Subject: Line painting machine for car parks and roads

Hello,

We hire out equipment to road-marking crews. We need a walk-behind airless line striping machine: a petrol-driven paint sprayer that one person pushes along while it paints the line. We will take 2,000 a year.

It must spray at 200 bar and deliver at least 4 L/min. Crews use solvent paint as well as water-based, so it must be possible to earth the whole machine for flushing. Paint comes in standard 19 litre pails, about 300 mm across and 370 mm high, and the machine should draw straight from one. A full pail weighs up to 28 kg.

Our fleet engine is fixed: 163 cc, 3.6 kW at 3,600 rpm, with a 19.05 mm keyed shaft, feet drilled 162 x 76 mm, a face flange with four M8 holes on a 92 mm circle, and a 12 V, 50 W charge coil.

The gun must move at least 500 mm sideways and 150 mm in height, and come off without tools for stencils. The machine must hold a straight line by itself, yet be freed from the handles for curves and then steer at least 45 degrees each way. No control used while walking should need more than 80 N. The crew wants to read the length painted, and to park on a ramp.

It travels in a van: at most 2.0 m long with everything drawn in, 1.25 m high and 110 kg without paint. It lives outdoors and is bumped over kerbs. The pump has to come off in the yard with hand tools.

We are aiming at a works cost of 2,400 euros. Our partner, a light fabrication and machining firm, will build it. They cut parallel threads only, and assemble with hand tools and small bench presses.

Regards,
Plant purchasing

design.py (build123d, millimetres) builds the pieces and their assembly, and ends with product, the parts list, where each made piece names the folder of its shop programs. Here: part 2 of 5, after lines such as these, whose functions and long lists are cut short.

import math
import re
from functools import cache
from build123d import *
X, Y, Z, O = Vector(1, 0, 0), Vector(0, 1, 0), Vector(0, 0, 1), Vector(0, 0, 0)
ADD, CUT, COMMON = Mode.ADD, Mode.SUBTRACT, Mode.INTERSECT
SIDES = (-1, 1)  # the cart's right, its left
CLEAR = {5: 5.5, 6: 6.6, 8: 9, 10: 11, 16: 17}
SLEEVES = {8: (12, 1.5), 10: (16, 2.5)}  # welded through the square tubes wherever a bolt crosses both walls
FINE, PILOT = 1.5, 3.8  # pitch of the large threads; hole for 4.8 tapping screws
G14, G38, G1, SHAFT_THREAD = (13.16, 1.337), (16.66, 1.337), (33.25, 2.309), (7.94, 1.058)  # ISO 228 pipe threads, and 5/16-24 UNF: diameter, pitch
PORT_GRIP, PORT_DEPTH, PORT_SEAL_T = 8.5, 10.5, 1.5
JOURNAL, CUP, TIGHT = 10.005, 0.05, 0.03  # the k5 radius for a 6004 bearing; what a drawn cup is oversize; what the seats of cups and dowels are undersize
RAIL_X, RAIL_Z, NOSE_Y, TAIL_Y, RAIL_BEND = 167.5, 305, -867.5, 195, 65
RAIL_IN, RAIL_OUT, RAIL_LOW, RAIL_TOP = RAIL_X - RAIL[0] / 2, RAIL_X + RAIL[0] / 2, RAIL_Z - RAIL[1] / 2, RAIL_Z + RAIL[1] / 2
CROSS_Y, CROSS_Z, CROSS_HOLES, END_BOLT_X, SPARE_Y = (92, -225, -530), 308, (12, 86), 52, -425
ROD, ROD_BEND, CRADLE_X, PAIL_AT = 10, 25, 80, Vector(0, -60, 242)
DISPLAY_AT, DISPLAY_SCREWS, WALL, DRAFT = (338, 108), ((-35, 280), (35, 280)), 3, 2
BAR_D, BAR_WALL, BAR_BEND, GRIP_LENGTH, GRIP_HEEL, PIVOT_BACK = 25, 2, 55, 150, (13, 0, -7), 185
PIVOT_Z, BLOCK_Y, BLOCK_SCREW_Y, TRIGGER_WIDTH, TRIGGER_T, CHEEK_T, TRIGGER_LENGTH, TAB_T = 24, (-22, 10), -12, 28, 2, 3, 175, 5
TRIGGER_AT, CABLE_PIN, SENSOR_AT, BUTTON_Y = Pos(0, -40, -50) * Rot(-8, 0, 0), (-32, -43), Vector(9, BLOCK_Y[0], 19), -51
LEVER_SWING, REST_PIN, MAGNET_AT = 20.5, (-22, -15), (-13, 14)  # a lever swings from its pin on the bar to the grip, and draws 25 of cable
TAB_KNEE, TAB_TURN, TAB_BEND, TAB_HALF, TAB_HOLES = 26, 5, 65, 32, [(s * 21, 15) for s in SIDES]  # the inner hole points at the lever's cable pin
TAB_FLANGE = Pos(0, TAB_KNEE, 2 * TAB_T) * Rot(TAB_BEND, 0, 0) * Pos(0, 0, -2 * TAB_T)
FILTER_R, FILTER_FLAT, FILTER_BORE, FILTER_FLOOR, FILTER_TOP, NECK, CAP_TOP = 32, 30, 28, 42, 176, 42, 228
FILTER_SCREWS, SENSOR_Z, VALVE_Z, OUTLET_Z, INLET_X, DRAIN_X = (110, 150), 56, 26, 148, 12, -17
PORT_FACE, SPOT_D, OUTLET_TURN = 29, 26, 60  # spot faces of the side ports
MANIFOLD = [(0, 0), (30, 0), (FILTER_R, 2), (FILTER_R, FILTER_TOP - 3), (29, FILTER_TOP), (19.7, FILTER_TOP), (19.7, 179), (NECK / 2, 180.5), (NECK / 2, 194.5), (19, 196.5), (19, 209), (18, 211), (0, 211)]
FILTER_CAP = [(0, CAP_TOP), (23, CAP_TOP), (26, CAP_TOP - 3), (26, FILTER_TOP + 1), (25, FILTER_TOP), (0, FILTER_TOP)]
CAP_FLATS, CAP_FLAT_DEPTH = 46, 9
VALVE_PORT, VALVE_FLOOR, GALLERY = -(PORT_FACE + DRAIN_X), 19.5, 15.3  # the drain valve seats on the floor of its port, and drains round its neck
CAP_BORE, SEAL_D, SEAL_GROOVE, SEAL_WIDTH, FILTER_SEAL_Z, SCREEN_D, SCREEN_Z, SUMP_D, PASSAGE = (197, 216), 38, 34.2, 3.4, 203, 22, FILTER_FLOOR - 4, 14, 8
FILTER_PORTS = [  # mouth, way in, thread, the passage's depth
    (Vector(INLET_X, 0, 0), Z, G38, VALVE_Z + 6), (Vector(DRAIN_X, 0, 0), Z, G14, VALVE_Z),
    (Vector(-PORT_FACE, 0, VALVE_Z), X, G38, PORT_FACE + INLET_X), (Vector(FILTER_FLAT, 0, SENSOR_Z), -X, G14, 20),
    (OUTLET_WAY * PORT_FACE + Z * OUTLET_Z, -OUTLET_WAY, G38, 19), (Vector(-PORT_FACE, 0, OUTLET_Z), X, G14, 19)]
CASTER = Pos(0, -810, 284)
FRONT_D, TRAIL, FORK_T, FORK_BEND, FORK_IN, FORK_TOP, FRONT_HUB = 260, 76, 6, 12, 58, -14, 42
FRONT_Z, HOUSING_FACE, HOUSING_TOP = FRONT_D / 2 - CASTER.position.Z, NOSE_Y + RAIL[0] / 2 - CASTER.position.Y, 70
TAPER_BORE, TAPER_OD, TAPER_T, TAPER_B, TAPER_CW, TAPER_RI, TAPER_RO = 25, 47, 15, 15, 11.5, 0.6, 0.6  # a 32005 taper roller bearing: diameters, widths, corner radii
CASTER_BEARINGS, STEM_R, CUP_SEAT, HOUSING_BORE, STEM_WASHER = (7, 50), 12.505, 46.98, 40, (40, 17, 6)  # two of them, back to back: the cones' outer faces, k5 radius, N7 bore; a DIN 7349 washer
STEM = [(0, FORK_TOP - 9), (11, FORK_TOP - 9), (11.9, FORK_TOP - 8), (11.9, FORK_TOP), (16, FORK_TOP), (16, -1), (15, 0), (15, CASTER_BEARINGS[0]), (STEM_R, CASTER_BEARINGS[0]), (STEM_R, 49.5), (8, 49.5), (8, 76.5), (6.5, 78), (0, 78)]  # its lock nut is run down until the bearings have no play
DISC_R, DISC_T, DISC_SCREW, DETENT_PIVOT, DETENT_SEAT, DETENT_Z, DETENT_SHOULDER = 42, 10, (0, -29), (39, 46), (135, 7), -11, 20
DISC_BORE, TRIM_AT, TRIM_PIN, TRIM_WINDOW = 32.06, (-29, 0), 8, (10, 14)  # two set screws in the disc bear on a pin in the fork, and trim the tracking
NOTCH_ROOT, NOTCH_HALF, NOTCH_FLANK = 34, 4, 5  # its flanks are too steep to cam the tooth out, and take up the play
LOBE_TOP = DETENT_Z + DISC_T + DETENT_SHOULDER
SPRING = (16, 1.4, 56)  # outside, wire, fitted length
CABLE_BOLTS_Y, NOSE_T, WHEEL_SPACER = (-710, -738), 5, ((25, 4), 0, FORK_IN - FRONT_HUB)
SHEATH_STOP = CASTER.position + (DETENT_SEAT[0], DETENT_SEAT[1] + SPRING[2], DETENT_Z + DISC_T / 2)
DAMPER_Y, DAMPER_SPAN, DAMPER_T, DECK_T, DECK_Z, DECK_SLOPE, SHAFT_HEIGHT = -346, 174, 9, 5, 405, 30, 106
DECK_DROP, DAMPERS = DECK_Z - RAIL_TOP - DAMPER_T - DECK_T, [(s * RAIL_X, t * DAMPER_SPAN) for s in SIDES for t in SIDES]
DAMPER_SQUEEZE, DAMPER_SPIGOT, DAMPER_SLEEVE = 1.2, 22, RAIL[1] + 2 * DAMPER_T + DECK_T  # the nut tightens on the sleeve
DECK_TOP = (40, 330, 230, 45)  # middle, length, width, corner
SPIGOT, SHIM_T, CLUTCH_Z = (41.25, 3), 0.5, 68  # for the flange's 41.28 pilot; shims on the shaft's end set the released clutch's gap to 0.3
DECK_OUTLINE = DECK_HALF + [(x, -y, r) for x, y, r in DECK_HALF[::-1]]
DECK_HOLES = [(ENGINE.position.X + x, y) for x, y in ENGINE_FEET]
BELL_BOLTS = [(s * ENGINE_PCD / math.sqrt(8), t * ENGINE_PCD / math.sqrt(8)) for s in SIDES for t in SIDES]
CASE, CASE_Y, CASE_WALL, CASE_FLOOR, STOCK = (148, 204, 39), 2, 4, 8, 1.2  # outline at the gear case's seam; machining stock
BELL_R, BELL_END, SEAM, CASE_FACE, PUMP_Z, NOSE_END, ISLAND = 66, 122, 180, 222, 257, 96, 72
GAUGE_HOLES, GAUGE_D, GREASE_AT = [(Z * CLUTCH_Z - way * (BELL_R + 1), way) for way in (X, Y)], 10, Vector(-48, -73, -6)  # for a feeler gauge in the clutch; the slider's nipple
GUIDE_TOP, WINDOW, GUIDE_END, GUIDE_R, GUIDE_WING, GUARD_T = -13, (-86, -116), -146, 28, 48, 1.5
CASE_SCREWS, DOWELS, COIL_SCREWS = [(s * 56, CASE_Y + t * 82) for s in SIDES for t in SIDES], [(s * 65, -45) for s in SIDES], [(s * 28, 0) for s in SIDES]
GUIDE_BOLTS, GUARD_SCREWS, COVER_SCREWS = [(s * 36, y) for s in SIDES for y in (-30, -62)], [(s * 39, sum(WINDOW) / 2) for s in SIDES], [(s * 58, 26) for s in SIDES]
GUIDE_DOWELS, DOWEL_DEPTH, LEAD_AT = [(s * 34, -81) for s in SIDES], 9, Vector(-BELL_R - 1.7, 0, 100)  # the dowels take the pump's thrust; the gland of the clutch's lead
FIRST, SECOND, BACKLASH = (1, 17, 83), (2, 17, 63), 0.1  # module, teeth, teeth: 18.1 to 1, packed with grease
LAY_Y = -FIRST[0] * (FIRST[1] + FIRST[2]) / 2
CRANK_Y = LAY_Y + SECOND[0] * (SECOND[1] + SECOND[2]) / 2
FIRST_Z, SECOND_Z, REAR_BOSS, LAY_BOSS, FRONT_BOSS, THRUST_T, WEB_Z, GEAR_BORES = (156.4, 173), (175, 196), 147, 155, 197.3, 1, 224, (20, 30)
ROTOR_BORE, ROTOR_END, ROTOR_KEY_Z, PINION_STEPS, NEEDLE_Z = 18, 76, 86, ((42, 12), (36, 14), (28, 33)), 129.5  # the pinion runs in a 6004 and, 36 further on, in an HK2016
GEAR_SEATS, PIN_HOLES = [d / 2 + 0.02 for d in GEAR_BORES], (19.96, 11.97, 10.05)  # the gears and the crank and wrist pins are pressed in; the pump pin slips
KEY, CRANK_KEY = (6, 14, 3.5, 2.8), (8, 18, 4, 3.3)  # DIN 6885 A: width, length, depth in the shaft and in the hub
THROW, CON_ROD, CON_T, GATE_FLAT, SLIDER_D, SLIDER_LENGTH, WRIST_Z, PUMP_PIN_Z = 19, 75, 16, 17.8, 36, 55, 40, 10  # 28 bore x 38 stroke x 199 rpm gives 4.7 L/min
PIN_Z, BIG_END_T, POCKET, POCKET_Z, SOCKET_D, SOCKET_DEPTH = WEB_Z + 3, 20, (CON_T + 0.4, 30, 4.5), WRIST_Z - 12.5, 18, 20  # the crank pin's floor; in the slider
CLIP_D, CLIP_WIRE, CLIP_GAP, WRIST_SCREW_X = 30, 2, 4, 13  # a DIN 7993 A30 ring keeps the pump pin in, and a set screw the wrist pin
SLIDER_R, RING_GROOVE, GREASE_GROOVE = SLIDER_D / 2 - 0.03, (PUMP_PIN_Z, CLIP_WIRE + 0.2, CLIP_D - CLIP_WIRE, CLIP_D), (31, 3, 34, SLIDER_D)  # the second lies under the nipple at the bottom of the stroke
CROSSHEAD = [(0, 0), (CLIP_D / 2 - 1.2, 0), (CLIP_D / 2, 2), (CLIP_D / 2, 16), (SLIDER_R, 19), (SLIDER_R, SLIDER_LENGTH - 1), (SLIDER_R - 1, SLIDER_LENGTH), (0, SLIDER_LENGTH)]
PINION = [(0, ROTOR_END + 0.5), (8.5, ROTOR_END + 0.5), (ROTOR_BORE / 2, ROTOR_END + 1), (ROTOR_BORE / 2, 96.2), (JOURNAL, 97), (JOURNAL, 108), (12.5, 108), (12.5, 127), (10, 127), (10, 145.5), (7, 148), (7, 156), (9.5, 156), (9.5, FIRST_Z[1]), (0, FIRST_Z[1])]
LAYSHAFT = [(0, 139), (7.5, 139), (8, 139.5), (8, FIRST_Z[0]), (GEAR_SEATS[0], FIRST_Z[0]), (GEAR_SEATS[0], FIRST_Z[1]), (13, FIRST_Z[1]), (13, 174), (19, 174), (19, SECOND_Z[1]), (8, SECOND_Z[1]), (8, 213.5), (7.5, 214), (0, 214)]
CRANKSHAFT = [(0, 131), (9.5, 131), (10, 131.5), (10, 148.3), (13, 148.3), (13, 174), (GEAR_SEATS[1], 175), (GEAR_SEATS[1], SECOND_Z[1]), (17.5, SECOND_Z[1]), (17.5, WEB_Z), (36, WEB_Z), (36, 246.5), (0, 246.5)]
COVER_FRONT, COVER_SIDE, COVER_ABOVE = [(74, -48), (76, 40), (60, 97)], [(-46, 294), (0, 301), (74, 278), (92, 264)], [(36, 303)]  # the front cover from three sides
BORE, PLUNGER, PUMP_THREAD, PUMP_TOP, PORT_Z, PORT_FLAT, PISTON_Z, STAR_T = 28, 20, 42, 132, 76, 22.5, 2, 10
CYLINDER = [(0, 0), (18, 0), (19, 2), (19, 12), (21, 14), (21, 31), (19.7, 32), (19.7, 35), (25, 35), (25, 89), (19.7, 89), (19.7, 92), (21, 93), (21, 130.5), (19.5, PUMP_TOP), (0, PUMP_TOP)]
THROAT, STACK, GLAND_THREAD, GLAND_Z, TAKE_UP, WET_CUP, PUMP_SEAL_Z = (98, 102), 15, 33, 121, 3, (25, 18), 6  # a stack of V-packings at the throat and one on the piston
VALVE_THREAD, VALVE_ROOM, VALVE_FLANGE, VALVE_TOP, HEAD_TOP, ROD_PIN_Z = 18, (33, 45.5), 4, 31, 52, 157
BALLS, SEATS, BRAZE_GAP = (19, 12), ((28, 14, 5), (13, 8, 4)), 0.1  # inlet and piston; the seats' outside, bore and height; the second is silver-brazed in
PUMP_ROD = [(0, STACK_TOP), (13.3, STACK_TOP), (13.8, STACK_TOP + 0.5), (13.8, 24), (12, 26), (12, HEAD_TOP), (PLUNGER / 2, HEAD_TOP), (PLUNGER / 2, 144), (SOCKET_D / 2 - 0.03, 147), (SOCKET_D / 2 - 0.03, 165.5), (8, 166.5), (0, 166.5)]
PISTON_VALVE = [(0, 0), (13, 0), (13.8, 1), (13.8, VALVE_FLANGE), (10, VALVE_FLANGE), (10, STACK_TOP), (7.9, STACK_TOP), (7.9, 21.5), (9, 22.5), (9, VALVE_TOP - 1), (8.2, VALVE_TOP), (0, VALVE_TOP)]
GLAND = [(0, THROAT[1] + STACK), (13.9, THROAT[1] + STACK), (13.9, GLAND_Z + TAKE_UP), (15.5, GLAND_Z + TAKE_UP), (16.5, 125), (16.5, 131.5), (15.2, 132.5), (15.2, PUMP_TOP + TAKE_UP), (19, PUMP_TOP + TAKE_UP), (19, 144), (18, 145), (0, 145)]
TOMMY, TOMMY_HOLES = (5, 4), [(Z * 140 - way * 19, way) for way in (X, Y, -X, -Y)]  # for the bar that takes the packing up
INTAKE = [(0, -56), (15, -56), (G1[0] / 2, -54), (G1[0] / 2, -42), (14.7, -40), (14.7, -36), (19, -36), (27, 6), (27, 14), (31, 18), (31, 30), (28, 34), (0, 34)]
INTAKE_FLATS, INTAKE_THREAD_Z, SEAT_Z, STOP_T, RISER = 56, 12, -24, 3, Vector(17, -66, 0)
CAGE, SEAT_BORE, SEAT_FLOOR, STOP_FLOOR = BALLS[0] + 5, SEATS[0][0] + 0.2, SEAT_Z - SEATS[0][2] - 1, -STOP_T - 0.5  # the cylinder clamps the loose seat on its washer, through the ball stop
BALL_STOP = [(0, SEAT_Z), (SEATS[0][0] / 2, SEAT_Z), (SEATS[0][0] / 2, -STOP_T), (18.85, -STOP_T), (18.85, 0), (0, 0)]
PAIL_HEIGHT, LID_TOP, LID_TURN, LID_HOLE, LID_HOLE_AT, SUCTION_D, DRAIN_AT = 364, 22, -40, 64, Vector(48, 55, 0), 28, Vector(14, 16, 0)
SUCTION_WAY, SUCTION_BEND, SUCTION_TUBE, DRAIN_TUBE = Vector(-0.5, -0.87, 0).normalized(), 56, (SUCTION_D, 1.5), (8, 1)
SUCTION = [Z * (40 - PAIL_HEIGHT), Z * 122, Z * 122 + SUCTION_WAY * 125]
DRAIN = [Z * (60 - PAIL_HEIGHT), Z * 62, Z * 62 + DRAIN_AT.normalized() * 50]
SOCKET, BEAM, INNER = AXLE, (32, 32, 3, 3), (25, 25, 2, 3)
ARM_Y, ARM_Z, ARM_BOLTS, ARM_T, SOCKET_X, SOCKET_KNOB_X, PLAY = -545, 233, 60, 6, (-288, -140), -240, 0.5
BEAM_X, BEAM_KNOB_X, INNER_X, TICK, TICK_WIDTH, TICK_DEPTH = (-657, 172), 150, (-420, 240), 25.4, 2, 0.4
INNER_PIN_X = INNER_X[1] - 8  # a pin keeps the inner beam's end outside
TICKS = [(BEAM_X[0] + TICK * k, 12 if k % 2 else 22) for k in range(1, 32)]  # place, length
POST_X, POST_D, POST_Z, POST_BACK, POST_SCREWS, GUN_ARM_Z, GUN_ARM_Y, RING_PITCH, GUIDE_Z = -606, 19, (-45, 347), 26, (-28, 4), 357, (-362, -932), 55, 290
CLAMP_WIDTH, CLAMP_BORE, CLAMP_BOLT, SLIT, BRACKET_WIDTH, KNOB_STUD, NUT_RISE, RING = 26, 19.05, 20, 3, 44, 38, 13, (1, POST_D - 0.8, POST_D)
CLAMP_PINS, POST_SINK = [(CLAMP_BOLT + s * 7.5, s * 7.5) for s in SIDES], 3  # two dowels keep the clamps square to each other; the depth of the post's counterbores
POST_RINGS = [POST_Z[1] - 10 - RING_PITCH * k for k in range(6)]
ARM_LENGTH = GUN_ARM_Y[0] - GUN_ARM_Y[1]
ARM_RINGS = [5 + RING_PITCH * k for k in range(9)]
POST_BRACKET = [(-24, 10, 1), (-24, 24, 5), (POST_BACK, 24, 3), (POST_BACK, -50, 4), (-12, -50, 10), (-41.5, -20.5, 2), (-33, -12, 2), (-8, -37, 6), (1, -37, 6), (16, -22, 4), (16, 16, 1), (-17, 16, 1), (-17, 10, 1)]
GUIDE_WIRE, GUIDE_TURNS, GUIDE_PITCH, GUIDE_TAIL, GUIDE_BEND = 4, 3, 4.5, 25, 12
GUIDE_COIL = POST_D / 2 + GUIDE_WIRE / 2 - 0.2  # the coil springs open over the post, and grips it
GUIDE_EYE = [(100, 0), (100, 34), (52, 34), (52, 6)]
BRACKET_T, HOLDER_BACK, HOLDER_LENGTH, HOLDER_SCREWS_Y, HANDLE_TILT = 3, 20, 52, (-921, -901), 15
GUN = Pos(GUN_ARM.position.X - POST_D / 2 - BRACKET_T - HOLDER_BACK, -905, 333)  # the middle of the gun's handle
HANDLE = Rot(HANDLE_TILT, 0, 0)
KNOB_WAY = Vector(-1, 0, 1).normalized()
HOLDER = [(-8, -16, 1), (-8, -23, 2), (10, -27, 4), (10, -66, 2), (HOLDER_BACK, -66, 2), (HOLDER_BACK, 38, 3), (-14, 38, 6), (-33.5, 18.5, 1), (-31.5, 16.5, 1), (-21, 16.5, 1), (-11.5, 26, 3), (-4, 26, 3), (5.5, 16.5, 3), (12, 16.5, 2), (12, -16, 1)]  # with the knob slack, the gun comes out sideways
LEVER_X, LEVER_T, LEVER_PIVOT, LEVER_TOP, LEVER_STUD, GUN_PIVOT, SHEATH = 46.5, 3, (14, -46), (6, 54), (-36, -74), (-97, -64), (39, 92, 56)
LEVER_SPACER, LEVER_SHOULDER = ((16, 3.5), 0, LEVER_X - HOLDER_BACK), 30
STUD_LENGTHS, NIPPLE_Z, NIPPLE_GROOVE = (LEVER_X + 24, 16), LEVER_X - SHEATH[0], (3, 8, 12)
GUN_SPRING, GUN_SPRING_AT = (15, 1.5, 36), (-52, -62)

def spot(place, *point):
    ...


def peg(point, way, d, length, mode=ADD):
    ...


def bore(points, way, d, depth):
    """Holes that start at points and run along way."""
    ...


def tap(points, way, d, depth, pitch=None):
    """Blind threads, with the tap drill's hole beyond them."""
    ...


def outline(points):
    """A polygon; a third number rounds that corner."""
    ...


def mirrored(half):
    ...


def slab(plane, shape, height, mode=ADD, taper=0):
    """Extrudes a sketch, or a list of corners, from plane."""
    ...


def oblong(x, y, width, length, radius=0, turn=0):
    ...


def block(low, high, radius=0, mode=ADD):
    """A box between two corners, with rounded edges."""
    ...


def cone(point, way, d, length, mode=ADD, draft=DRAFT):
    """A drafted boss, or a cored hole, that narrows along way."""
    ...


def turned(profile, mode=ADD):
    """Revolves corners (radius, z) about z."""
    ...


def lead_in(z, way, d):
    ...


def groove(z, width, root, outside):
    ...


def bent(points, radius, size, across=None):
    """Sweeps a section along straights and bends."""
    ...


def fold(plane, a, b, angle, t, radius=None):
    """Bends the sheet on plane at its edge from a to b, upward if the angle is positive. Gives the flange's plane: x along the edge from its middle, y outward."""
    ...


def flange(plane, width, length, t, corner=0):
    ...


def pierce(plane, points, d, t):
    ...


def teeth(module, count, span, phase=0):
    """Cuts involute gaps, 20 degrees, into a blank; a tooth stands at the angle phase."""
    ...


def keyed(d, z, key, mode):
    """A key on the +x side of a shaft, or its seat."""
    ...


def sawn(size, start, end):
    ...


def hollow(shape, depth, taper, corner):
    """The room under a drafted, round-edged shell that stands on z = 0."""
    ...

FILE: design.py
def make_cable_tab():
    with BuildPart() as tab:
        slab(Plane.XY, mirrored([(11, 2), (TAB_HALF, TAB_KNEE - 6), (TAB_HALF, TAB_KNEE)]), TAB_T)
        flange(fold(Plane.XY, (-TAB_HALF, TAB_KNEE), (TAB_HALF, TAB_KNEE), TAB_BEND, TAB_T), 2 * TAB_HALF, 26, TAB_T, 8)
        pierce(Plane.XY, [(0, 0)], BAR_D + 0.1, TAB_T)
        pierce(Plane(TAB_FLANGE), TAB_HOLES, 8.3, TAB_T)
    return tab.part


def make_grip():
    r = BAR_D / 2 - 0.5
    with BuildPart() as grip:
        turned([(0, -GRIP_LENGTH), (16.5, -GRIP_LENGTH, 1.5), (16.5, -30, 40), (18, -12, 20), (18, 5, 5), (0, 5)])
        with Locations(GRIP_HEEL):
            Sphere(11)
        bore([O], -Z, 2 * r, GRIP_LENGTH)
    return grip.part


def pivot_section():
    half = TRIGGER_WIDTH / 2 - 0.3
    with BuildSketch() as sketch:
        add(outline(mirrored([(half, 6), (half, PIVOT_Z + 10, 5)])))
        Circle(BAR_D / 2, mode=CUT)
    return sketch.sketch


def make_pivot_block():
    with BuildPart() as pivot:
        slab(Plane.XZ.offset(-BLOCK_Y[1]), pivot_section(), BLOCK_Y[1] - BLOCK_Y[0])
        bore([(-TRIGGER_WIDTH, 0, PIVOT_Z)], X, 6.1, 2 * TRIGGER_WIDTH)
        tap([(0, BLOCK_SCREW_Y, BAR_D / 2 - 0.5)], Z, 5, 13)
        bore([SENSOR_AT], Y, 4.1, 14)
    return pivot.part


def make_trigger():
    half, t = TRIGGER_WIDTH / 2 - 2 * TRIGGER_T, TRIGGER_T
    with BuildPart() as trigger:
        slab(Plane.XY, mirrored([(half, 0), (half, TRIGGER_LENGTH - 10), (half - 3, TRIGGER_LENGTH, 4)]), t)
        end = (TRIGGER_LENGTH - 10) / 2
        for s in SIDES:
            side = fold(Plane.XY, *[(s * half, y) for y in (0, 2 * end)[::-s]], 90, t)
            slab(side, [(s * x, *rest) for x, *rest in ((end, 0), (end, 20, 4), (end - 55, 20, 20), (end - 80, 10, 30), (-end, 10, 6), (-end, 0))], t)
        bore([spot(TRIGGER_AT.inverse(), -TRIGGER_WIDTH / 2, *CABLE_PIN)], X, 5, TRIGGER_WIDTH)
    return trigger.part


def make_trigger_cheek():
    with BuildPart() as cheek:
        slab(Plane.XY, [(6, PIVOT_Z + 16, 10), (-17, PIVOT_Z + 5, 10), (-44, -51, 6), (4, -47, 8), (14, PIVOT_Z - 6, 20)], CHEEK_T)
        for point, d in (((0, PIVOT_Z), 6.3), (REST_PIN, 5), (CABLE_PIN, 5), (MAGNET_AT, 6.3)):
            pierce(Plane.XY, [point], d, CHEEK_T)
    return cheek.part


# Filter

def make_manifold():
    with BuildPart() as manifold:
        turned(MANIFOLD)
        groove(FILTER_SEAL_Z, SEAL_WIDTH, SEAL_GROOVE, SEAL_D)
        for z, d in ((FILTER_FLOOR, FILTER_BORE), (SCREEN_Z, SCREEN_D), (VALVE_Z, SUMP_D)):
            bore([Z * z], Z, d, CAP_TOP)
        block((FILTER_FLAT, -20, -1), (40, 20, FILTER_TOP + 1), mode=CUT)
        for point, way, *_ in FILTER_PORTS[2:]:
            bore([point], -way, SPOT_D, FILTER_R - PORT_FACE)
        for point, way, (d, pitch), reach in FILTER_PORTS:
            tap([point], way, d, PORT_DEPTH, pitch)
            bore([point], way, PASSAGE, reach)
        bore([(-PORT_FACE, 0, VALVE_Z)], X, GALLERY, VALVE_FLOOR)
        tap([(FILTER_FLAT, 0, z) for z in FILTER_SCREWS], -X, 6, 9)
    return manifold.part


def make_filter_cap():
    with BuildPart() as cap:
        turned(FILTER_CAP)
        bore([(0, 0, FILTER_TOP)], Z, NECK, CAP_BORE[0] - FILTER_TOP)
        bore([(0, 0, FILTER_TOP)], Z, SEAL_D + 0.1, CAP_BORE[1] - FILTER_TOP)
        lead_in(CAP_BORE[0], Z, SEAL_D + 0.1)
        for s in SIDES:
            slab(Plane.XY.offset(CAP_TOP), oblong(s * (CAP_FLATS / 2 + 5), 0, 10, 60), -CAP_FLAT_DEPTH, CUT)
    return cap.part


# Caster

def caster_casting():
    with BuildPart() as casting:
        slab(Plane.XY.offset(-2), [(-78, HOUSING_FACE - 4, 5), (78, HOUSING_FACE - 4, 5), (72, -12, 20), (30, 40, 25), (-45, 44, 20), (-72, 10, 20)], 46, taper=3)
        slab(Plane.YZ.offset(-90), [(-22, 45), (50, 8), (50, 45)], 180, CUT)
        cone((0, 0, -2), Z, 68, HOUSING_TOP + 4, draft=4)
        fillet(casting.edges(Select.LAST).filter_by(GeomType.LINE, reverse=True).filter_by_position(Axis.Z, 5, 50), 3)
        cone((*DETENT_PIVOT, -2), Z, 30, LOBE_TOP + 4)
        slab(Plane.XY.offset(-2), oblong(DETENT_PIVOT[0] * 0.7, DETENT_PIVOT[1] * 0.7, 40, 24, 3, X.get_angle(Vector(DETENT_PIVOT))), 14, taper=2)
    return casting.part


def make_caster_housing():
    with BuildPart() as housing:
        add(caster_casting())
        block((-100, HOUSING_FACE, 0), (100, 100, HOUSING_TOP), mode=COMMON)
        bore([O], Z, HOUSING_BORE, HOUSING_TOP)
        bore([O], Z, CUP_SEAT, CASTER_BEARINGS[0] + TAPER_T)
        bore([Z * (CASTER_BEARINGS[1] - TAPER_T)], Z, CUP_SEAT, HOUSING_TOP)
        bore([(*DETENT_PIVOT, 0)], Z, 8.05, LOBE_TOP)
        bore([(*DETENT_PIVOT, LOBE_TOP)], Z, 16, 10)
        tap([(s * END_BOLT_X, HOUSING_FACE, RAIL_Z - CASTER.position.Z) for s in SIDES], Y, 10, 22)
    return housing.part


def make_fork():
    half, crown, span = FORK_IN - FORK_BEND, Plane.XY.offset(FORK_TOP - FORK_T), (-45, 30)
    drop, ahead = FORK_TOP - FORK_T - FORK_BEND - FRONT_Z, TRAIL - sum(span) / 2
    with BuildPart() as fork:
        slab(crown, mirrored([(half, span[0]), (half, span[1])]), FORK_T)
        for s in SIDES:
            leg = fold(crown, *[(s * half, y) for y in span[::-s]], -90, FORK_T, FORK_BEND)
            slab(leg, [(-s * x, *rest) for x, *rest in ((-37.5, 0), (-37.5, 52, 40), (ahead - 4, drop + 40, 24), (ahead + 40, drop - 2, 24), (37.5, 40, 20), (37.5, 0))], FORK_T)
        bore([(-FORK_IN - FORK_T, TRAIL, FRONT_Z)], X, CLEAR[16], 2 * (FORK_IN + FORK_T))
        pierce(crown, [(0, 0)], 24, FORK_T)
        slab(crown, oblong(*DISC_SCREW, 14, CLEAR[8], 4.4), FORK_T, CUT)  # its bolt locks the trim
        pierce(crown, [TRIM_AT], TRIM_PIN - TIGHT, FORK_T)
    return fork.part


def make_stem():
    with BuildPart() as stem:
        turned(STEM)
    return stem.part


def notch(*radii):
    """Corners on the detent's flanks: out along one, and back along the other."""
    flank = [(r, NOTCH_HALF + (r - NOTCH_ROOT) * math.tan(math.radians(NOTCH_FLANK))) for r in radii]
    return [(x, -y) for x, y in flank], flank[::-1]


def make_detent_disc():
    with BuildPart() as disc:
        peg(O, Z, 2 * DISC_R, DISC_T)
        slab(Plane.XY, sum(notch(NOTCH_ROOT, DISC_R + 2), []), DISC_T, CUT)
        pierce(Plane.XY, [(0, 0)], DISC_BORE, DISC_T)
        slab(Plane.XY, oblong(*TRIM_AT, *TRIM_WINDOW, 1), DISC_T, CUT)
        bore([(TRIM_AT[0], -DISC_R, DISC_T / 2)], Y, 6, 2 * DISC_R)
        pierce(Plane.XY, [DISC_SCREW], 8, DISC_T)
    return disc.part

def make_detent_arm():
    (x, y), (u, v), (near, far) = DETENT_PIVOT, DETENT_SEAT, notch(NOTCH_ROOT + 2, DISC_R + 4)
    with BuildPart() as arm:
        slab(Plane.XY, [*near, (x + 20, -8, 10), (u + 9, v - 8, 4), (u + 9, v), (u + 3, v), (u + 3, v + 10, 1), (u - 3, v + 10, 1), (u - 3, v),
                        (x + 56, v, 30), (x + 14, y + 10, 10), (x - 12, y + 14, 10), (x - 14, y - 6, 8), (DISC_R + 2, 18, 10), *far], DISC_T)
        pierce(Plane.XY, [DETENT_PIVOT], 6, DISC_T)
        bore([(u, v + 10, DISC_T / 2)], -Y, 3, 20)  # the cable's wire, with its nipple behind
    return arm.part


def make_detent_spring():
    with BuildPart() as spring:
        sawn(SPRING[:2], 0, SPRING[2])
    return spring.part

def make_cable_bracket():
    t, y, z = BRACKET_T, SHEATH_STOP.Y + 2 * BRACKET_T, SHEATH_STOP.Z
    with BuildPart() as bracket:
        slab(Plane.XY, [(y, z - 12), (y + 48, z - 12, 12), (y + 48, 372, 25), (y - 10, 372, 25), (y - 10, z + 18, 2), (y, z + 18), (y, z + 12)], t)
        flange(fold(Plane.XY, (y, z - 12), (y, z + 12), -90, t), 24, 26, t, 6)
        pierce(Plane.XY, [(v, RAIL_Z) for v in CABLE_BOLTS_Y], CLEAR[8], t)
        pierce(Plane.XY, [(y + 19, 350)], 14, t)  # lifting eye
        bore([(y - 2 * t, z, SHEATH_STOP.X - RAIL_IN + t)], X, 8.3, t)
    return bracket.part


def make_nose_plate():
    with BuildPart() as plate:
        slab(Plane.XY, mirrored([(96, -22), (96, -18), (72, 28, 4)]), NOSE_T)
        slab(fold(Plane.XY, (96, -22), (-96, -22), 40, NOSE_T), mirrored([(96, 0), (96, 4), (86, 28, 4)]), NOSE_T)
        pierce(Plane.XY, [(s * END_BOLT_X, 0) for s in SIDES], CLEAR[10], NOSE_T)
    return plate.part


def make_wheel_spacer():
    with BuildPart() as spacer:
        sawn(*WHEEL_SPACER)
    return spacer.part


# Engine deck and drive

def deck_form(inset):
    """The pressed pan's top face, or its underside, as a solid."""
    middle, length, width, corner = DECK_TOP
    grow = DECK_DROP * math.tan(math.radians(DECK_SLOPE)) - inset * math.tan(math.radians(45 - DECK_SLOPE / 2))
    with BuildPart() as form:
        slab(Plane.XY.offset(-DECK_DROP - inset), oblong(middle, 0, length + 2 * grow, width + 2 * grow, corner + grow), DECK_DROP, taper=DECK_SLOPE)
        rim = form.faces().sort_by(Axis.Z)[-1].edges()
        fillet(rim, 20 - inset)
        block((-290, -270, -DECK_DROP - 30), (310, 270, -DECK_DROP - inset))
        fillet([e for e in form.edges().filter_by_position(Axis.Z, -DECK_DROP - inset - 0.01, -DECK_DROP - inset + 0.01) if abs(e.center().Y) < 200 and abs(e.center().X) < 280], 10 + inset)
    return form.part


def make_engine_deck():
    with BuildPart() as deck:
        add(deck_form(0))
        add(deck_form(DECK_T), mode=CUT)
        slab(Plane.XY.offset(1), DECK_OUTLINE, -DECK_DROP - DECK_T - 1, COMMON)
        bore([(x, y, 0) for x, y in DAMPERS], -Z, DAMPER_SPIGOT, DECK_DROP + DECK_T)
        bore([(x, y, 0) for x, y in DECK_HOLES], -Z, CLEAR[8], DECK_T)
    return deck.part


def make_damper():
    r, top = SLEEVES[10][0] / 2, DAMPER_T + DECK_T / 2
    with BuildPart() as damper:
        turned([(r, -DAMPER_SQUEEZE), (15, -DAMPER_SQUEEZE, 1), (15, DAMPER_T), (DAMPER_SPIGOT / 2, DAMPER_T), (DAMPER_SPIGOT / 2, top), (r, top)])
    return damper.part


def case_outline(inset=0):
    return oblong(0, CASE_Y, CASE[0] - 2 * inset, CASE[1] - 2 * inset, CASE[2] - inset)


def tub(rim, floor, bosses):
    """One half of the gear case, drafted from its rim, with lugs for screws and dowels. bosses: x, y, diameter, the z of the free end."""
    way = Z if floor > rim else -Z
    inside = floor - way.Z * (CASE_FLOOR + STOCK)
    with BuildSketch() as room:
        add(case_outline(CASE_WALL))
        for (x, y), d, out in [(p, 15, (p[0] / 5, p[1] / 8)) for p in CASE_SCREWS] + [(p, 11, (p[0] / 5, 0)) for p in DOWELS]:
            SlotCenterPoint((x + out[0], y + out[1]), (x, y), d, mode=CUT)
        fillet([v for v in room.vertices() if case_outline(CASE_WALL).wire().distance_to(v) < 0.01 and abs(abs(v.Y - CASE_Y) - CASE[1] / 2 + CASE[2]) > 0.1 and abs(abs(v.X) - CASE[0] / 2 + CASE[2]) > 0.1], 4)
    seam = Plane(Z * rim, way.cross(Y), -way)
    slab(seam, case_outline(), -abs(floor - rim), taper=1.5)
    slab(seam, room.sketch, -abs(inside - rim), CUT, taper=1.5)
    for x, y, d, end in bosses:
        cone((x, y, inside), -way, d, abs(end - inside))
    fillet(edges().filter_by_position(Axis.Z, inside - 0.01, inside + 0.01), 2)


def clutch_casting():
    with BuildPart() as casting:
        cone((0, 0, BELL_END), -Z, 2 * BELL_R + 4, BELL_END + STOCK, draft=1.5)
        slab(Plane.XY.offset(BELL_END + STOCK), case_outline(1.5), -6 - STOCK, taper=3)
        cone((0, 0, BELL_END + STOCK), -Z, 2 * BELL_R + 4 - 2 * CASE_WALL, BELL_END - 6 + STOCK, CUT, 1.5)
        fillet([e for e in casting.edges().filter_by(GeomType.CIRCLE) if e.is_closed and 1 < e.center().Z < BELL_END - 1], 2)
        cone(Z * -STOCK, -Z, 62, SPIGOT[1])
        fillet(casting.edges(Select.LAST).filter_by(GeomType.CIRCLE).sort_by(Axis.Z)[-1], 2)
    return casting.part


def make_clutch_housing():
    with BuildPart() as housing:
        add(clutch_casting())
        block((-150, -150, 0), (150, 150, BELL_END), mode=COMMON)
        peg(O, -Z, *SPIGOT)
        bore([Z * 6], -Z, 25, 6 + SPIGOT[1])
        for point, way in GAUGE_HOLES:
            bore([point], way, GAUGE_D, 10)
        bore([(x, y, 0) for x, y in BELL_BOLTS], Z, CLEAR[8], 6)
        bore([(x, y, BELL_END) for x, y in CASE_SCREWS], -Z, CLEAR[8], 6)
        bore([(x, y, BELL_END) for x, y in DOWELS], -Z, 6.05, 6)
        bore([LEAD_AT - X], X, 12, 10)  # M12 x 1.5
    return housing.part


def pinion_casting():
    with BuildPart() as casting:
        tub(SEAM + STOCK, BELL_END - STOCK, [(0, y, 38, REAR_BOSS + STOCK) for y in (0, CRANK_Y)] + [(0, LAY_Y, 33, LAY_BOSS + STOCK)])
        for x, y, d in [(0, 0, 54)] + [(x, y, 13) for x, y in COIL_SCREWS]:
            cone((x, y, BELL_END), -Z, d, BELL_END - NOSE_END + STOCK)
        for y, z, seat in ((CRANK_Y, REAR_BOSS, 26), (LAY_Y, LAY_BOSS, 22)):
            cone((0, y, z + STOCK), -Z, seat - 2 * STOCK, 17, CUT)
        for d, depth in (PINION_STEPS[0], (26, REAR_BOSS - NOSE_END - 2)):
            cone((0, 0, NOSE_END - STOCK), Z, d - 2 * STOCK, depth, CUT)
    return casting.part


def make_pinion_housing():
    with BuildPart() as housing:
        add(pinion_casting())
        block((-150, -150, NOSE_END), (150, 150, SEAM), mode=COMMON)
        slab(Plane.XY.offset(BELL_END), oblong(0, 0, 300, 300) - oblong(0, 0, ISLAND, ISLAND), -2, CUT)
        bore([(0, 0, REAR_BOSS), (0, CRANK_Y, REAR_BOSS), (0, LAY_Y, LAY_BOSS)], Z, 40, 2)
        for d, depth in (*PINION_STEPS, (26 - TIGHT, SEAM)):  # 6004 and HK2016
            bore([Z * NOSE_END], Z, d, depth)
        bore([(0, CRANK_Y, REAR_BOSS)], -Z, 26 - TIGHT, 17)  # HK2016
        bore([(0, LAY_Y, LAY_BOSS)], -Z, 22 - TIGHT, 17)  # HK1616
        bore([(x, y, BELL_END) for x, y in CASE_SCREWS], Z, CLEAR[8], SEAM)
        for z, way in ((SEAM, -Z), (BELL_END, Z)):
            bore([(x, y, z) for x, y in DOWELS], way, 6 - TIGHT, 10)
        tap([(x, y, NOSE_END) for x, y in COIL_SCREWS], Z, 5, 12)
    return housing.part


def drive_casting():
    with BuildPart() as casting:
        bosses = [(*p, 15, SECOND_Z[1] + 2) for p in GUIDE_BOLTS] + [(*p, 11, SECOND_Z[1] + 8) for p in COVER_SCREWS] + [(*p, 13, SECOND_Z[1] + 10) for p in GUIDE_DOWELS]
        tub(SEAM - STOCK, CASE_FACE + STOCK, [(0, CRANK_Y, 54, FRONT_BOSS - STOCK), (0, LAY_Y, 32, FRONT_BOSS - STOCK), *bosses])
        for y, seat, depth in ((CRANK_Y, 42, 22), (LAY_Y, 22, 17.5)):
            cone((0, y, FRONT_BOSS - STOCK), Z, seat - 2 * STOCK, depth, CUT)
    return casting.part


def make_drive_housing():
    with BuildPart() as housing:
        add(drive_casting())
        block((-150, -150, SEAM), (150, 150, CASE_FACE), mode=COMMON)
        bore([(0, y, FRONT_BOSS) for y in (CRANK_Y, LAY_Y)], -Z, 56, 2)
        bore([(0, CRANK_Y, FRONT_BOSS)], Z, 42 - TIGHT, CASE_FACE)  # HK3520
        bore([(0, LAY_Y, FRONT_BOSS)], Z, 22 - TIGHT, 17.5)  # HK1616
        tap([(x, y, SEAM) for x, y in CASE_SCREWS], Z, 8, 19)
        bore([(x, y, SEAM) for x, y in DOWELS], Z, 6.05, 10)
        tap([(x, y, CASE_FACE) for x, y in GUIDE_BOLTS], -Z, 8, 17)
        tap([(x, y, CASE_FACE) for x, y in COVER_SCREWS], -Z, 5, 12)
        bore([(x, y, CASE_FACE) for x, y in GUIDE_DOWELS], -Z, 8 - TIGHT, DOWEL_DEPTH)
    return housing.part


def guide_casting():
    """z = 0 runs through the bore."""
    back, plan = PUMP_Z - CASE_FACE + 2, mirrored([(GUIDE_R + 2, GUIDE_END - 3, 3), (GUIDE_R + 2, -128, 4), (GUIDE_WING, -124, 8), (GUIDE_WING, GUIDE_TOP, 10)])
    with BuildPart() as casting:
        slab(Plane.XY, plan, -back, taper=1.5)
        slab(Plane.XY, plan, 2, taper=3)
        for low, high in ((WINDOW[0], GUIDE_TOP), (GUIDE_END - 3, WINDOW[1])):
            with BuildPart(mode=Mode.PRIVATE) as barrel:
                peg((0, low, 0), Y, 2 * GUIDE_R - 2, high - low)
                slab(Plane.XY, oblong(0, (low + high) / 2, 80, high - low), GUIDE_R, COMMON, 2)
            add(barrel.part)
    return casting.part


def make_slider_guide():
    with BuildPart() as guide:
        add(guide_casting())
        block((-60, GUIDE_END, CASE_FACE - PUMP_Z), (60, 0, 60), mode=COMMON)
        bore([O], -Y, SLIDER_D, -WINDOW[0] + 4)
        bore([Y * GUIDE_END], Y, PUMP_THREAD - FINE, WINDOW[0] - GUIDE_END)
        bore([Y * GUIDE_END], Y, PUMP_THREAD, WINDOW[1] - GUIDE_END - 2)
        bore([(x, y, 2) for x, y in GUIDE_BOLTS], -Z, CLEAR[8], 40)
        tap([(x, y, 2) for x, y in GUARD_SCREWS], -Z, 6, 12)
        bore([(x, y, CASE_FACE - PUMP_Z) for x, y in GUIDE_DOWELS], Z, 8.05, 12)
        for d, depth in ((6, 8), (5, -GREASE_AT.X)):
            bore([GREASE_AT], X, d, depth)
    return guide.part


def cover_body(inset):
    shrunk = lambda corners: offset(outline(corners), -inset, kind=Kind.INTERSECTION, mode=Mode.PRIVATE) if inset else outline(corners)
    below = CASE_FACE - 20
    with BuildPart() as body:
        slab(Plane.XY.offset(CASE_FACE), shrunk(mirrored(COVER_FRONT)), 90, taper=2)
        slab(Plane.YZ.offset(-100), shrunk([(-80, below), (-80, COVER_SIDE[0][1] - 5), *COVER_SIDE[1:], (120, COVER_SIDE[-1][1] - 22), (120, below)]), 200, COMMON)
        slab(Plane.XZ.offset(-150), shrunk(mirrored([(90, below), (90, 276), *COVER_ABOVE])), 300, COMMON)
        fillet([e for e in body.edges() if e.center().Z > CASE_FACE + 1], 7 - inset)
    return body.part


def cover_shell():
    """The front cover before it is opened for the slider guide."""
    with BuildPart() as shell:
        add(cover_body(0))
        add(cover_body(WALL), mode=CUT)
        with BuildPart(mode=Mode.PRIVATE) as wells:
            for x, y in COVER_SCREWS:
                cone((x, y, 310), -Z, 22, 310 - CASE_FACE, draft=1.5)
            add(cover_body(1), mode=COMMON)
        add(wells.part)
        with BuildPart(mode=Mode.PRIVATE) as panels:
            for panel in (mirrored([(44, 6, 4), (40, 68, 4)]), mirrored([(58, -36, 4), (58, -8, 4)])):
                slab(Plane.XY.offset(260), panel, 50)
            add(cover_body(0.8), mode=CUT)
        add(panels.part, mode=CUT)
        for x, y in COVER_SCREWS:
            cone((x, y, 310), -Z, 16, 310 - CASE_FACE - WALL, CUT, 1.5)
    return shell.part


def make_front_cover():  # flat facets and two screw wells
    with BuildPart() as cover:
        add(cover_shell())
        slab(Plane.XZ.offset(20), mirrored([(GUIDE_WING + 4, CASE_FACE), (GUIDE_WING + 2, PUMP_Z + 14, 4), (GUIDE_R, PUMP_Z + 16, 4), (16, PUMP_Z + GUIDE_R + 2, 8)]), 40, CUT)
        pierce(Plane.XY.offset(CASE_FACE), COVER_SCREWS, CLEAR[5], WALL)
        for k in range(-3, 4):
            slab(Plane.XY.offset(255), oblong(13 * k, 82, 8, 9, 1.5), 30, CUT, -1)  # vents
    return cover.part


def make_rod_guard():
    t, height, front = GUARD_T, WINDOW[0] - WINDOW[1], Plane.XY.offset(GUIDE_R + 2)
    with BuildPart() as guard:
        slab(front, oblong(0, 0, 30, height), t)
        for s in SIDES:
            slope = fold(front, *[(s * 15, y) for y in (-height / 2, height / 2)[::-s]], -45, t)
            flange(slope, height, 15, t)
            wall = fold(slope, (-height / 2, 15), (height / 2, 15), -45, t)
            flange(wall, height, deep := wall.origin.Z - 2 - 2 * t, t)
            flange(fold(wall, (-height / 2, deep), (height / 2, deep), 90, t), height, 16, t, 6)
            slab(front, oblong(s * 7, 0, 7, 16, 2), t, CUT)
        bore([(x, y - sum(WINDOW) / 2, 2) for x, y in GUARD_SCREWS], Z, CLEAR[6], t)
    return guard.part


def make_pinion():
    with BuildPart() as pinion:
        turned(PINION)
        teeth(*FIRST[:2], FIRST_Z, -90)
        tap([Z * PINION[0][1]], Z, 6, 15.5)
        keyed(ROTOR_BORE, ROTOR_KEY_Z, KEY, CUT)
    return pinion.part


def make_layshaft():
    with BuildPart() as shaft:
        turned(LAYSHAFT)
        teeth(*SECOND[:2], (174, SECOND_Z[1]), 90)
        keyed(GEAR_BORES[0], sum(FIRST_Z) / 2, KEY, CUT)
    return shaft.part


def gear(module, count, span, d, key, phase):
    with BuildPart() as wheel:
        peg(Z * span[0], Z, module * (count + 2), span[1] - span[0])
        bore([Z * span[0]], Z, d, span[1] - span[0])
        block((0, -key[0] / 2, span[0]), (d / 2 + key[3], key[0] / 2, span[1]), mode=CUT)
        teeth(module, count, span, phase)
    return wheel.part


def make_lay_wheel():
    return gear(FIRST[0], FIRST[2], FIRST_Z, GEAR_BORES[0], KEY, 90 + 180 / FIRST[2])


def make_crank_gear():
    return gear(SECOND[0], SECOND[2], SECOND_Z, GEAR_BORES[1], CRANK_KEY, -90 + 180 / SECOND[2])


def make_crankshaft():
    with BuildPart() as shaft:
        turned(CRANKSHAFT)
        keyed(GEAR_BORES[1], sum(SECOND_Z) / 2, CRANK_KEY, CUT)
        bore([(0, -THROW, PIN_Z)], Z, PIN_HOLES[0], 30)
    return shaft.part


def rod_casting():
    with BuildPart() as casting:
        for s in SIDES:
            slab(Plane.XY, oblong(0, -CON_ROD / 2, 14, CON_ROD), s * 6, taper=3)
            cone(O, Z * s, 37, BIG_END_T / 2 + 1.5)
            cone(Y * -CON_ROD, Z * s, 22, CON_T / 2 + 1.5)
    return casting.part


def make_connecting_rod():
    with BuildPart() as rod:
        add(rod_casting())
        block((-30, -100, -BIG_END_T / 2), (GATE_FLAT, 30, BIG_END_T / 2), mode=COMMON)
        for s in SIDES:
            bore([(0, -CON_ROD, s * CON_T / 2)], Z * s, 30, 2)
        bore([Z * CON_T], -Z, 26 - TIGHT, 2 * CON_T)  # HK2020
        bore([(0, -CON_ROD, CON_T)], -Z, 14 - TIGHT, 2 * CON_T)  # a wrapped bush
    return rod.part


def make_slider():  # its pocket holds the small end's grease
    with BuildPart() as slider:
        turned(CROSSHEAD)
        groove(*RING_GROOVE)
        groove(*GREASE_GROOVE)
        slab(Plane.XY.offset(POCKET_Z), oblong(0, 0, *POCKET), SLIDER_LENGTH, CUT)
        bore([O], Z, SOCKET_D, SOCKET_DEPTH)
        bore([(0, -20, GREASE_GROOVE[0])], Y, 3, 40)
        bore([(-20, 0, WRIST_Z)], X, PIN_HOLES[1], 40)
        bore([(WRIST_SCREW_X, 0, WRIST_Z)], Z, 5, SLIDER_LENGTH)
        bore([(-20, 0, PUMP_PIN_Z)], X, PIN_HOLES[2], 40)
    return slider.part

# Pump

def make_cylinder():
    with BuildPart() as cylinder:
        turned(CYLINDER)
        groove(PUMP_SEAL_Z, SEAL_WIDTH, SEAL_GROOVE, SEAL_D)
        bore([O], Z, PLUNGER + 0.3, PUMP_TOP)
        bore([O], Z, BORE, THROAT[0])
        bore([Z * THROAT[1]], Z, BORE, PUMP_TOP)
        bore([Z * GLAND_Z], Z, GLAND_THREAD, PUMP_TOP)
        lead_in(0, Z, BORE)
        lead_in(GLAND_Z, -Z, BORE)
        block((-20, PORT_FLAT, PORT_Z - 14), (20, 30, PORT_Z + 14), mode=CUT)
        bore([Z * PORT_Z], Y, G38[0], 30)
    return cylinder.part

def make_pump_rod():  # half the bore's area, so both strokes deliver
    with BuildPart() as rod:
        turned(PUMP_ROD)
        bore([O], Z, VALVE_THREAD - FINE, VALVE_ROOM[1])
        bore([O], Z, VALVE_THREAD, VALVE_ROOM[0])
        bore([(0, -20, VALVE_ROOM[1] - 6)], Y, 6, 40)
        bore([(-20, 0, ROD_PIN_Z)], X, PIN_HOLES[2], 40)
    return rod.part


def make_piston_valve():
    with BuildPart() as valve:
        turned(PISTON_VALVE)
        bore([O], Z, SEATS[1][1], VALVE_TOP)
        bore([Z * VALVE_TOP], -Z, SEATS[1][0] + BRAZE_GAP, SEATS[1][2])
        bore([(s * 7.5, 0, 0) for s in SIDES], Z, 4, 3.5)  # for a pin spanner
    return valve.part


def make_packing_nut():  # its cup holds the oil that keeps paint from drying on the rod
    top = GLAND[-1][1]
    with BuildPart() as nut:
        turned(GLAND)
        bore([O], Z, PLUNGER + 0.2, top)
        bore([Z * top], -Z, *WET_CUP)
        for mouth, way in TOMMY_HOLES:
            bore([mouth], way, *TOMMY)
    return nut.part


def make_intake_housing():
    with BuildPart() as housing:
        turned(INTAKE)
        bore([Z * -56], Z, SEATS[0][1], 56)
        for z, d in ((SEAT_FLOOR, SEAT_BORE), (STOP_FLOOR, SEAL_D + 0.1), (INTAKE_THREAD_Z, PUMP_THREAD)):
            bore([Z * z], Z, d, 70)
        lead_in(INTAKE_THREAD_Z, -Z, SEAL_D + 0.1)
        with PolarLocations(INTAKE_FLATS / 2 + 5, 4, 45), Locations((0, 0, 25)):
            Box(10, 40, 24, mode=CUT)
    return housing.part


def make_ball_stop():
    with BuildPart() as stop:
        turned(BALL_STOP)
        bore([Z * -STOP_T], -Z, CAGE, -SEAT_Z)
        with PolarLocations(7.5, 4):
            Hole(4)
    return stop.part


def make_star_nut():
    with BuildPart() as nut:
        peg(O, Z, 58, STAR_T)
        for k in range(3):
            slab(Plane.XY, oblong(0, 0, 76, 12, 4, 60 * k + 30), STAR_T)
        bore([O], Z, PUMP_THREAD, STAR_T)
    return nut.part


# Suction set

def lid_shell():
    with BuildPart() as lid:
        for inset, mode in ((0, ADD), (WALL, CUT)):
            turned([(0, -14), (160 - inset, -14), (159 - inset, WALL - inset, 6 - inset), (143 - inset, WALL - inset, 2 + inset), (137 - inset, LID_TOP - inset, 8 - inset), (0, LID_TOP - inset)], mode)
            add(hollow(oblong(0, 0, 372 - 2 * inset, 76 - 2 * inset, 14 - inset, LID_TURN), 22 - inset, 4, 6 - inset).moved(Pos(0, 0, -14)), mode=mode)
        slab(Plane.XY.offset(LID_TOP), oblong(-15, 40, 70, 2.4, 1, LID_TURN), 1.2, taper=5)
    return lid.part


def make_lid():
    with BuildPart() as lid:
        add(lid_shell())
        bore([LID_HOLE_AT], Z, LID_HOLE, LID_TOP)
    return lid.part


def gasket_shell():
    r = LID_HOLE / 2
    with BuildPart() as gasket:
        turned([(0, 12), (26, 12, 6), (r + 12, 4, 2), (r + 12, 0), (r + 0.2, 0), (r + 0.2, -12), (r - 4, -12), (r - 5, 2, 2), (0, 2)])
        for k in range(4):  # barbs that snap under the lid
            revolve(Rot(0, 0, 90 * k) * Plane.XZ.location * outline([(r - 1, -WALL), (r + 1.7, -WALL), (r - 1, -11)]), Axis.Z, 20)
    return gasket.part


def make_lid_gasket():
    with BuildPart() as gasket:
        add(gasket_shell())
        bore([Z * -12], Z, SUCTION_D - 2.6, 30)
        bore([DRAIN_AT - Z * 12], Z, DRAIN_TUBE[0] - 1.5, 30)
    return gasket.part


def make_suction_tube():
    with BuildPart() as tube:
        bent(SUCTION, SUCTION_BEND, SUCTION_TUBE)
    return tube.part


def make_tube_bridge():  # brazed between the two tubes, which the gasket insulates
    with BuildPart() as bridge:
        slab(Plane.XY, oblong(16, 0, 8, 6), 3)
        for x, d in ((0, SUCTION_D), (DRAIN_AT.length, DRAIN_TUBE[0])):
            pierce(Plane.XY, [(x, 0)], d, 3)
    return bridge.part


def make_drain_tube():
    with BuildPart() as tube:
        bent(DRAIN, ROD_BEND, DRAIN_TUBE)
    return tube.part


# Gun arm

def arm_plate(notch):
    top = RAIL_TOP - 1 - ARM_Z
    with BuildPart() as plate:
        slab(Plane.XY, mirrored([(30, -30, 4), (ARM_BOLTS + 16, 26, 6), (ARM_BOLTS + 16, top, 4)]), ARM_T)
        slab(Plane.XY, oblong(0, 0, SOCKET[0] + 0.1, SOCKET[1] + 0.1, SOCKET[3]), ARM_T, CUT)
        pierce(Plane.XY, [(s * ARM_BOLTS, RAIL_Z - ARM_Z) for s in SIDES], CLEAR[10], ARM_T)
        if notch:
            slab(Plane.XY, oblong(0, top, 80, 100, 8), ARM_T, CUT)
    return plate.part


def make_outer_arm_plate():
    return arm_plate(False)


def make_inner_arm_plate():
    return arm_plate(True)


def make_socket():
    with BuildPart() as socket:
        sawn(SOCKET, *SOCKET_X)
        bore([Z * SOCKET_KNOB_X], (-1, 1, 0), CLEAR[10], 30)
    return socket.part


def make_corner_nut():
    with BuildPart() as nut:
        slab(Plane.XZ.offset(-10), [(0, 0), (10, -10), (14, -6), (11, NUT_RISE, 3), (-11, NUT_RISE, 3), (-14, -6), (-10, -10)], 20)
        bore([Z * -10], Z, 10, 30)
    return nut.part


def make_beam():
    with BuildPart() as beam:
        sawn(BEAM, *BEAM_X)
        bore([Z * BEAM_KNOB_X], (-1, -1, 0), CLEAR[10], 30)
        add([Solid.extrude((Plane((0, BEAM[1] / 2, z), X, -Y) * oblong(0, 0, length + TICK_WIDTH, TICK_WIDTH, 0.99)).face(), Y * -TICK_DEPTH) for z, length in TICKS], mode=CUT)
    return beam.part


def make_inner_beam():
    with BuildPart() as beam:
        sawn(INNER, *INNER_X)
        bore([(0, INNER[1] / 2, INNER_PIN_X)], -Y, 5, INNER[1])
    return beam.part


def make_post_bracket():
    with BuildPart() as bracket:
        slab(Plane.XY.offset(-BRACKET_WIDTH / 2), POST_BRACKET, BRACKET_WIDTH)
        bore([(-18, -18, 0)], (-1, -1, 0), 10, 25)
        bore([(POST_BACK, y, 0) for y in POST_SCREWS], -X, 6, 22)
    return bracket.part


def ringed(start, end, rings):
    """A rod with shallow rings to set it by."""
    r = POST_D / 2
    turned([(0, start), (r - 1, start), (r, start + 1), (r, end - 1), (r - 1, end), (0, end)])
    for z in rings:
        groove(z, *RING)


def make_post():
    with BuildPart() as post:
        ringed(*POST_Z, POST_RINGS)
        bore([(0, POST_D, z) for z in POST_SCREWS], -Y, CLEAR[6], 2 * POST_D)
        bore([(0, POST_D / 2, z) for z in POST_SCREWS], -Y, 11, POST_SINK)
    return post.part


def make_gun_arm():
    with BuildPart() as arm:
        ringed(0, ARM_LENGTH, ARM_RINGS)
        bore([(POST_D, 0, GUN_ARM_Y[0] - y) for y in HOLDER_SCREWS_Y], -X, CLEAR[6], 2 * POST_D)
    return arm.part


def clamp_section(d):
    half = CLAMP_WIDTH / 2
    with BuildSketch() as sketch:
        add(outline(mirrored([(half, -half - 1, 11), (half, CLAMP_BOLT + 12, 3)])))
        Circle(d / 2, mode=CUT)
    return sketch.sketch


def make_rod_clamp():
    with BuildPart() as clamp:
        slab(Plane.XY.offset(-CLAMP_WIDTH / 2), clamp_section(CLAMP_BORE), CLAMP_WIDTH)
        block((-SLIT / 2, 0, -CLAMP_WIDTH), (SLIT / 2, 2 * CLAMP_BOLT, CLAMP_WIDTH), mode=CUT)
        bore([(-CLAMP_WIDTH, CLAMP_BOLT, 0)], X, 8.5, 2 * CLAMP_WIDTH)
        bore([(CLAMP_WIDTH / 2, y, z) for y, z in CLAMP_PINS], -X, 4.05, 6.3)
    return clamp.part


def make_cable_guide():
    with BuildPart() as guide:
        top = GUIDE_TURNS * GUIDE_PITCH
        turned([(GUIDE_COIL + s * (GUIDE_WIRE / 2 + 0.05), z, 1.5) for s, z in ((-1, -2.1), (1, -2.1), (1, top + 2.1), (-1, top + 2.1))])
        peg((GUIDE_COIL, 0, 0), -Y, GUIDE_WIRE, GUIDE_TAIL)
        bent([(GUIDE_COIL, 0, top)] + [(GUIDE_COIL + b, a, top) for a, b in GUIDE_EYE], GUIDE_BEND, (GUIDE_WIRE,))
    return guide.part


def make_gun_holder():  # one extruded section
    local = lambda *point: spot(HANDLE.inverse(), *point)
    with BuildPart() as holder:
        slab(Plane.XZ.offset(-HOLDER_LENGTH / 2), HOLDER, HOLDER_LENGTH)
        bore([Z * 4 + KNOB_WAY * 12], KNOB_WAY, 10, 30)
        tap([local(HOLDER_BACK, y - GUN.position.Y, GUN_ARM_Z - GUN.position.Z) for y in HOLDER_SCREWS_Y], -X, 6, 10)
        bore([local(HOLDER_BACK, *LEVER_PIVOT)], -X, 6, 10)
    return holder.part


def make_sheath_bracket():
    t, z, (x, y, high) = BRACKET_T, GUN_ARM_Z - GUN.position.Z, SHEATH
    with BuildPart() as bracket:
        slab(Plane.XY, [(-28, z - 11, 8), (y - 3, z - 11, 4), (y - 8, high - 16), (y - t, high - 16), (y - t, high + 16), (32, high + 16, 5), (32, z + 11, 6), (-28, z + 11, 8)], t)
        flange(fold(Plane.XY, (y - t, high + 16), (y - t, high - 16), 90, t), 32, 48, t, 6)
        pierce(Plane.XY, [(v - GUN.position.Y, z) for v in HOLDER_SCREWS_Y], CLEAR[6], t)
        pierce(Plane.XY, [(44, high + 7), (44, high - 9)], 6, t)
        slab(Plane.XY, oblong(67, high - 11, 24, 4, 1.9), t, CUT)
        bore([(y, high, x - HOLDER_BACK + k * 20) for k in (0, 1)], X, 8.3, t)
    return bracket.part


def make_gun_lever():
    (a, b), (c, d), (e, f) = LEVER_PIVOT, LEVER_TOP, LEVER_STUD
    with BuildPart() as lever:
        slab(Plane.XY, [(c + 10, d + 12, 8), (c - 10, d + 12, 8), (a - 48, b + 20, 10), (e - 12, f - 16, 10), (a + 16, b - 10, 12)], LEVER_T)
        pierce(Plane.XY, [LEVER_PIVOT], 8.3, LEVER_T)
        pierce(Plane.XY, [LEVER_TOP, LEVER_STUD], CLEAR[6], LEVER_T)
    return lever.part


def make_lever_spacer():
    with BuildPart() as spacer:
        sawn(*LEVER_SPACER)
    return spacer.part


def stud(length):
    """An M6 stud with its shoulder on z = 0."""
    return [(0, -12), (2.3, -12), (3, -11.3), (3, -2.7), (2.3, -2), (2.3, 0), (6, 0), (6, length - 1), (5, length), (0, length)]


def make_trigger_stud():
    with BuildPart() as pin:
        turned(stud(STUD_LENGTHS[0]))
    return pin.part


def make_cable_stud():
    with BuildPart() as pin:
        turned(stud(STUD_LENGTHS[1]))
        groove(NIPPLE_Z, *NIPPLE_GROOVE)
    return pin.part


def make_trigger_spring():
    with BuildPart() as spring:
        sawn(GUN_SPRING[:2], 0, GUN_SPRING[2])
    return spring.part
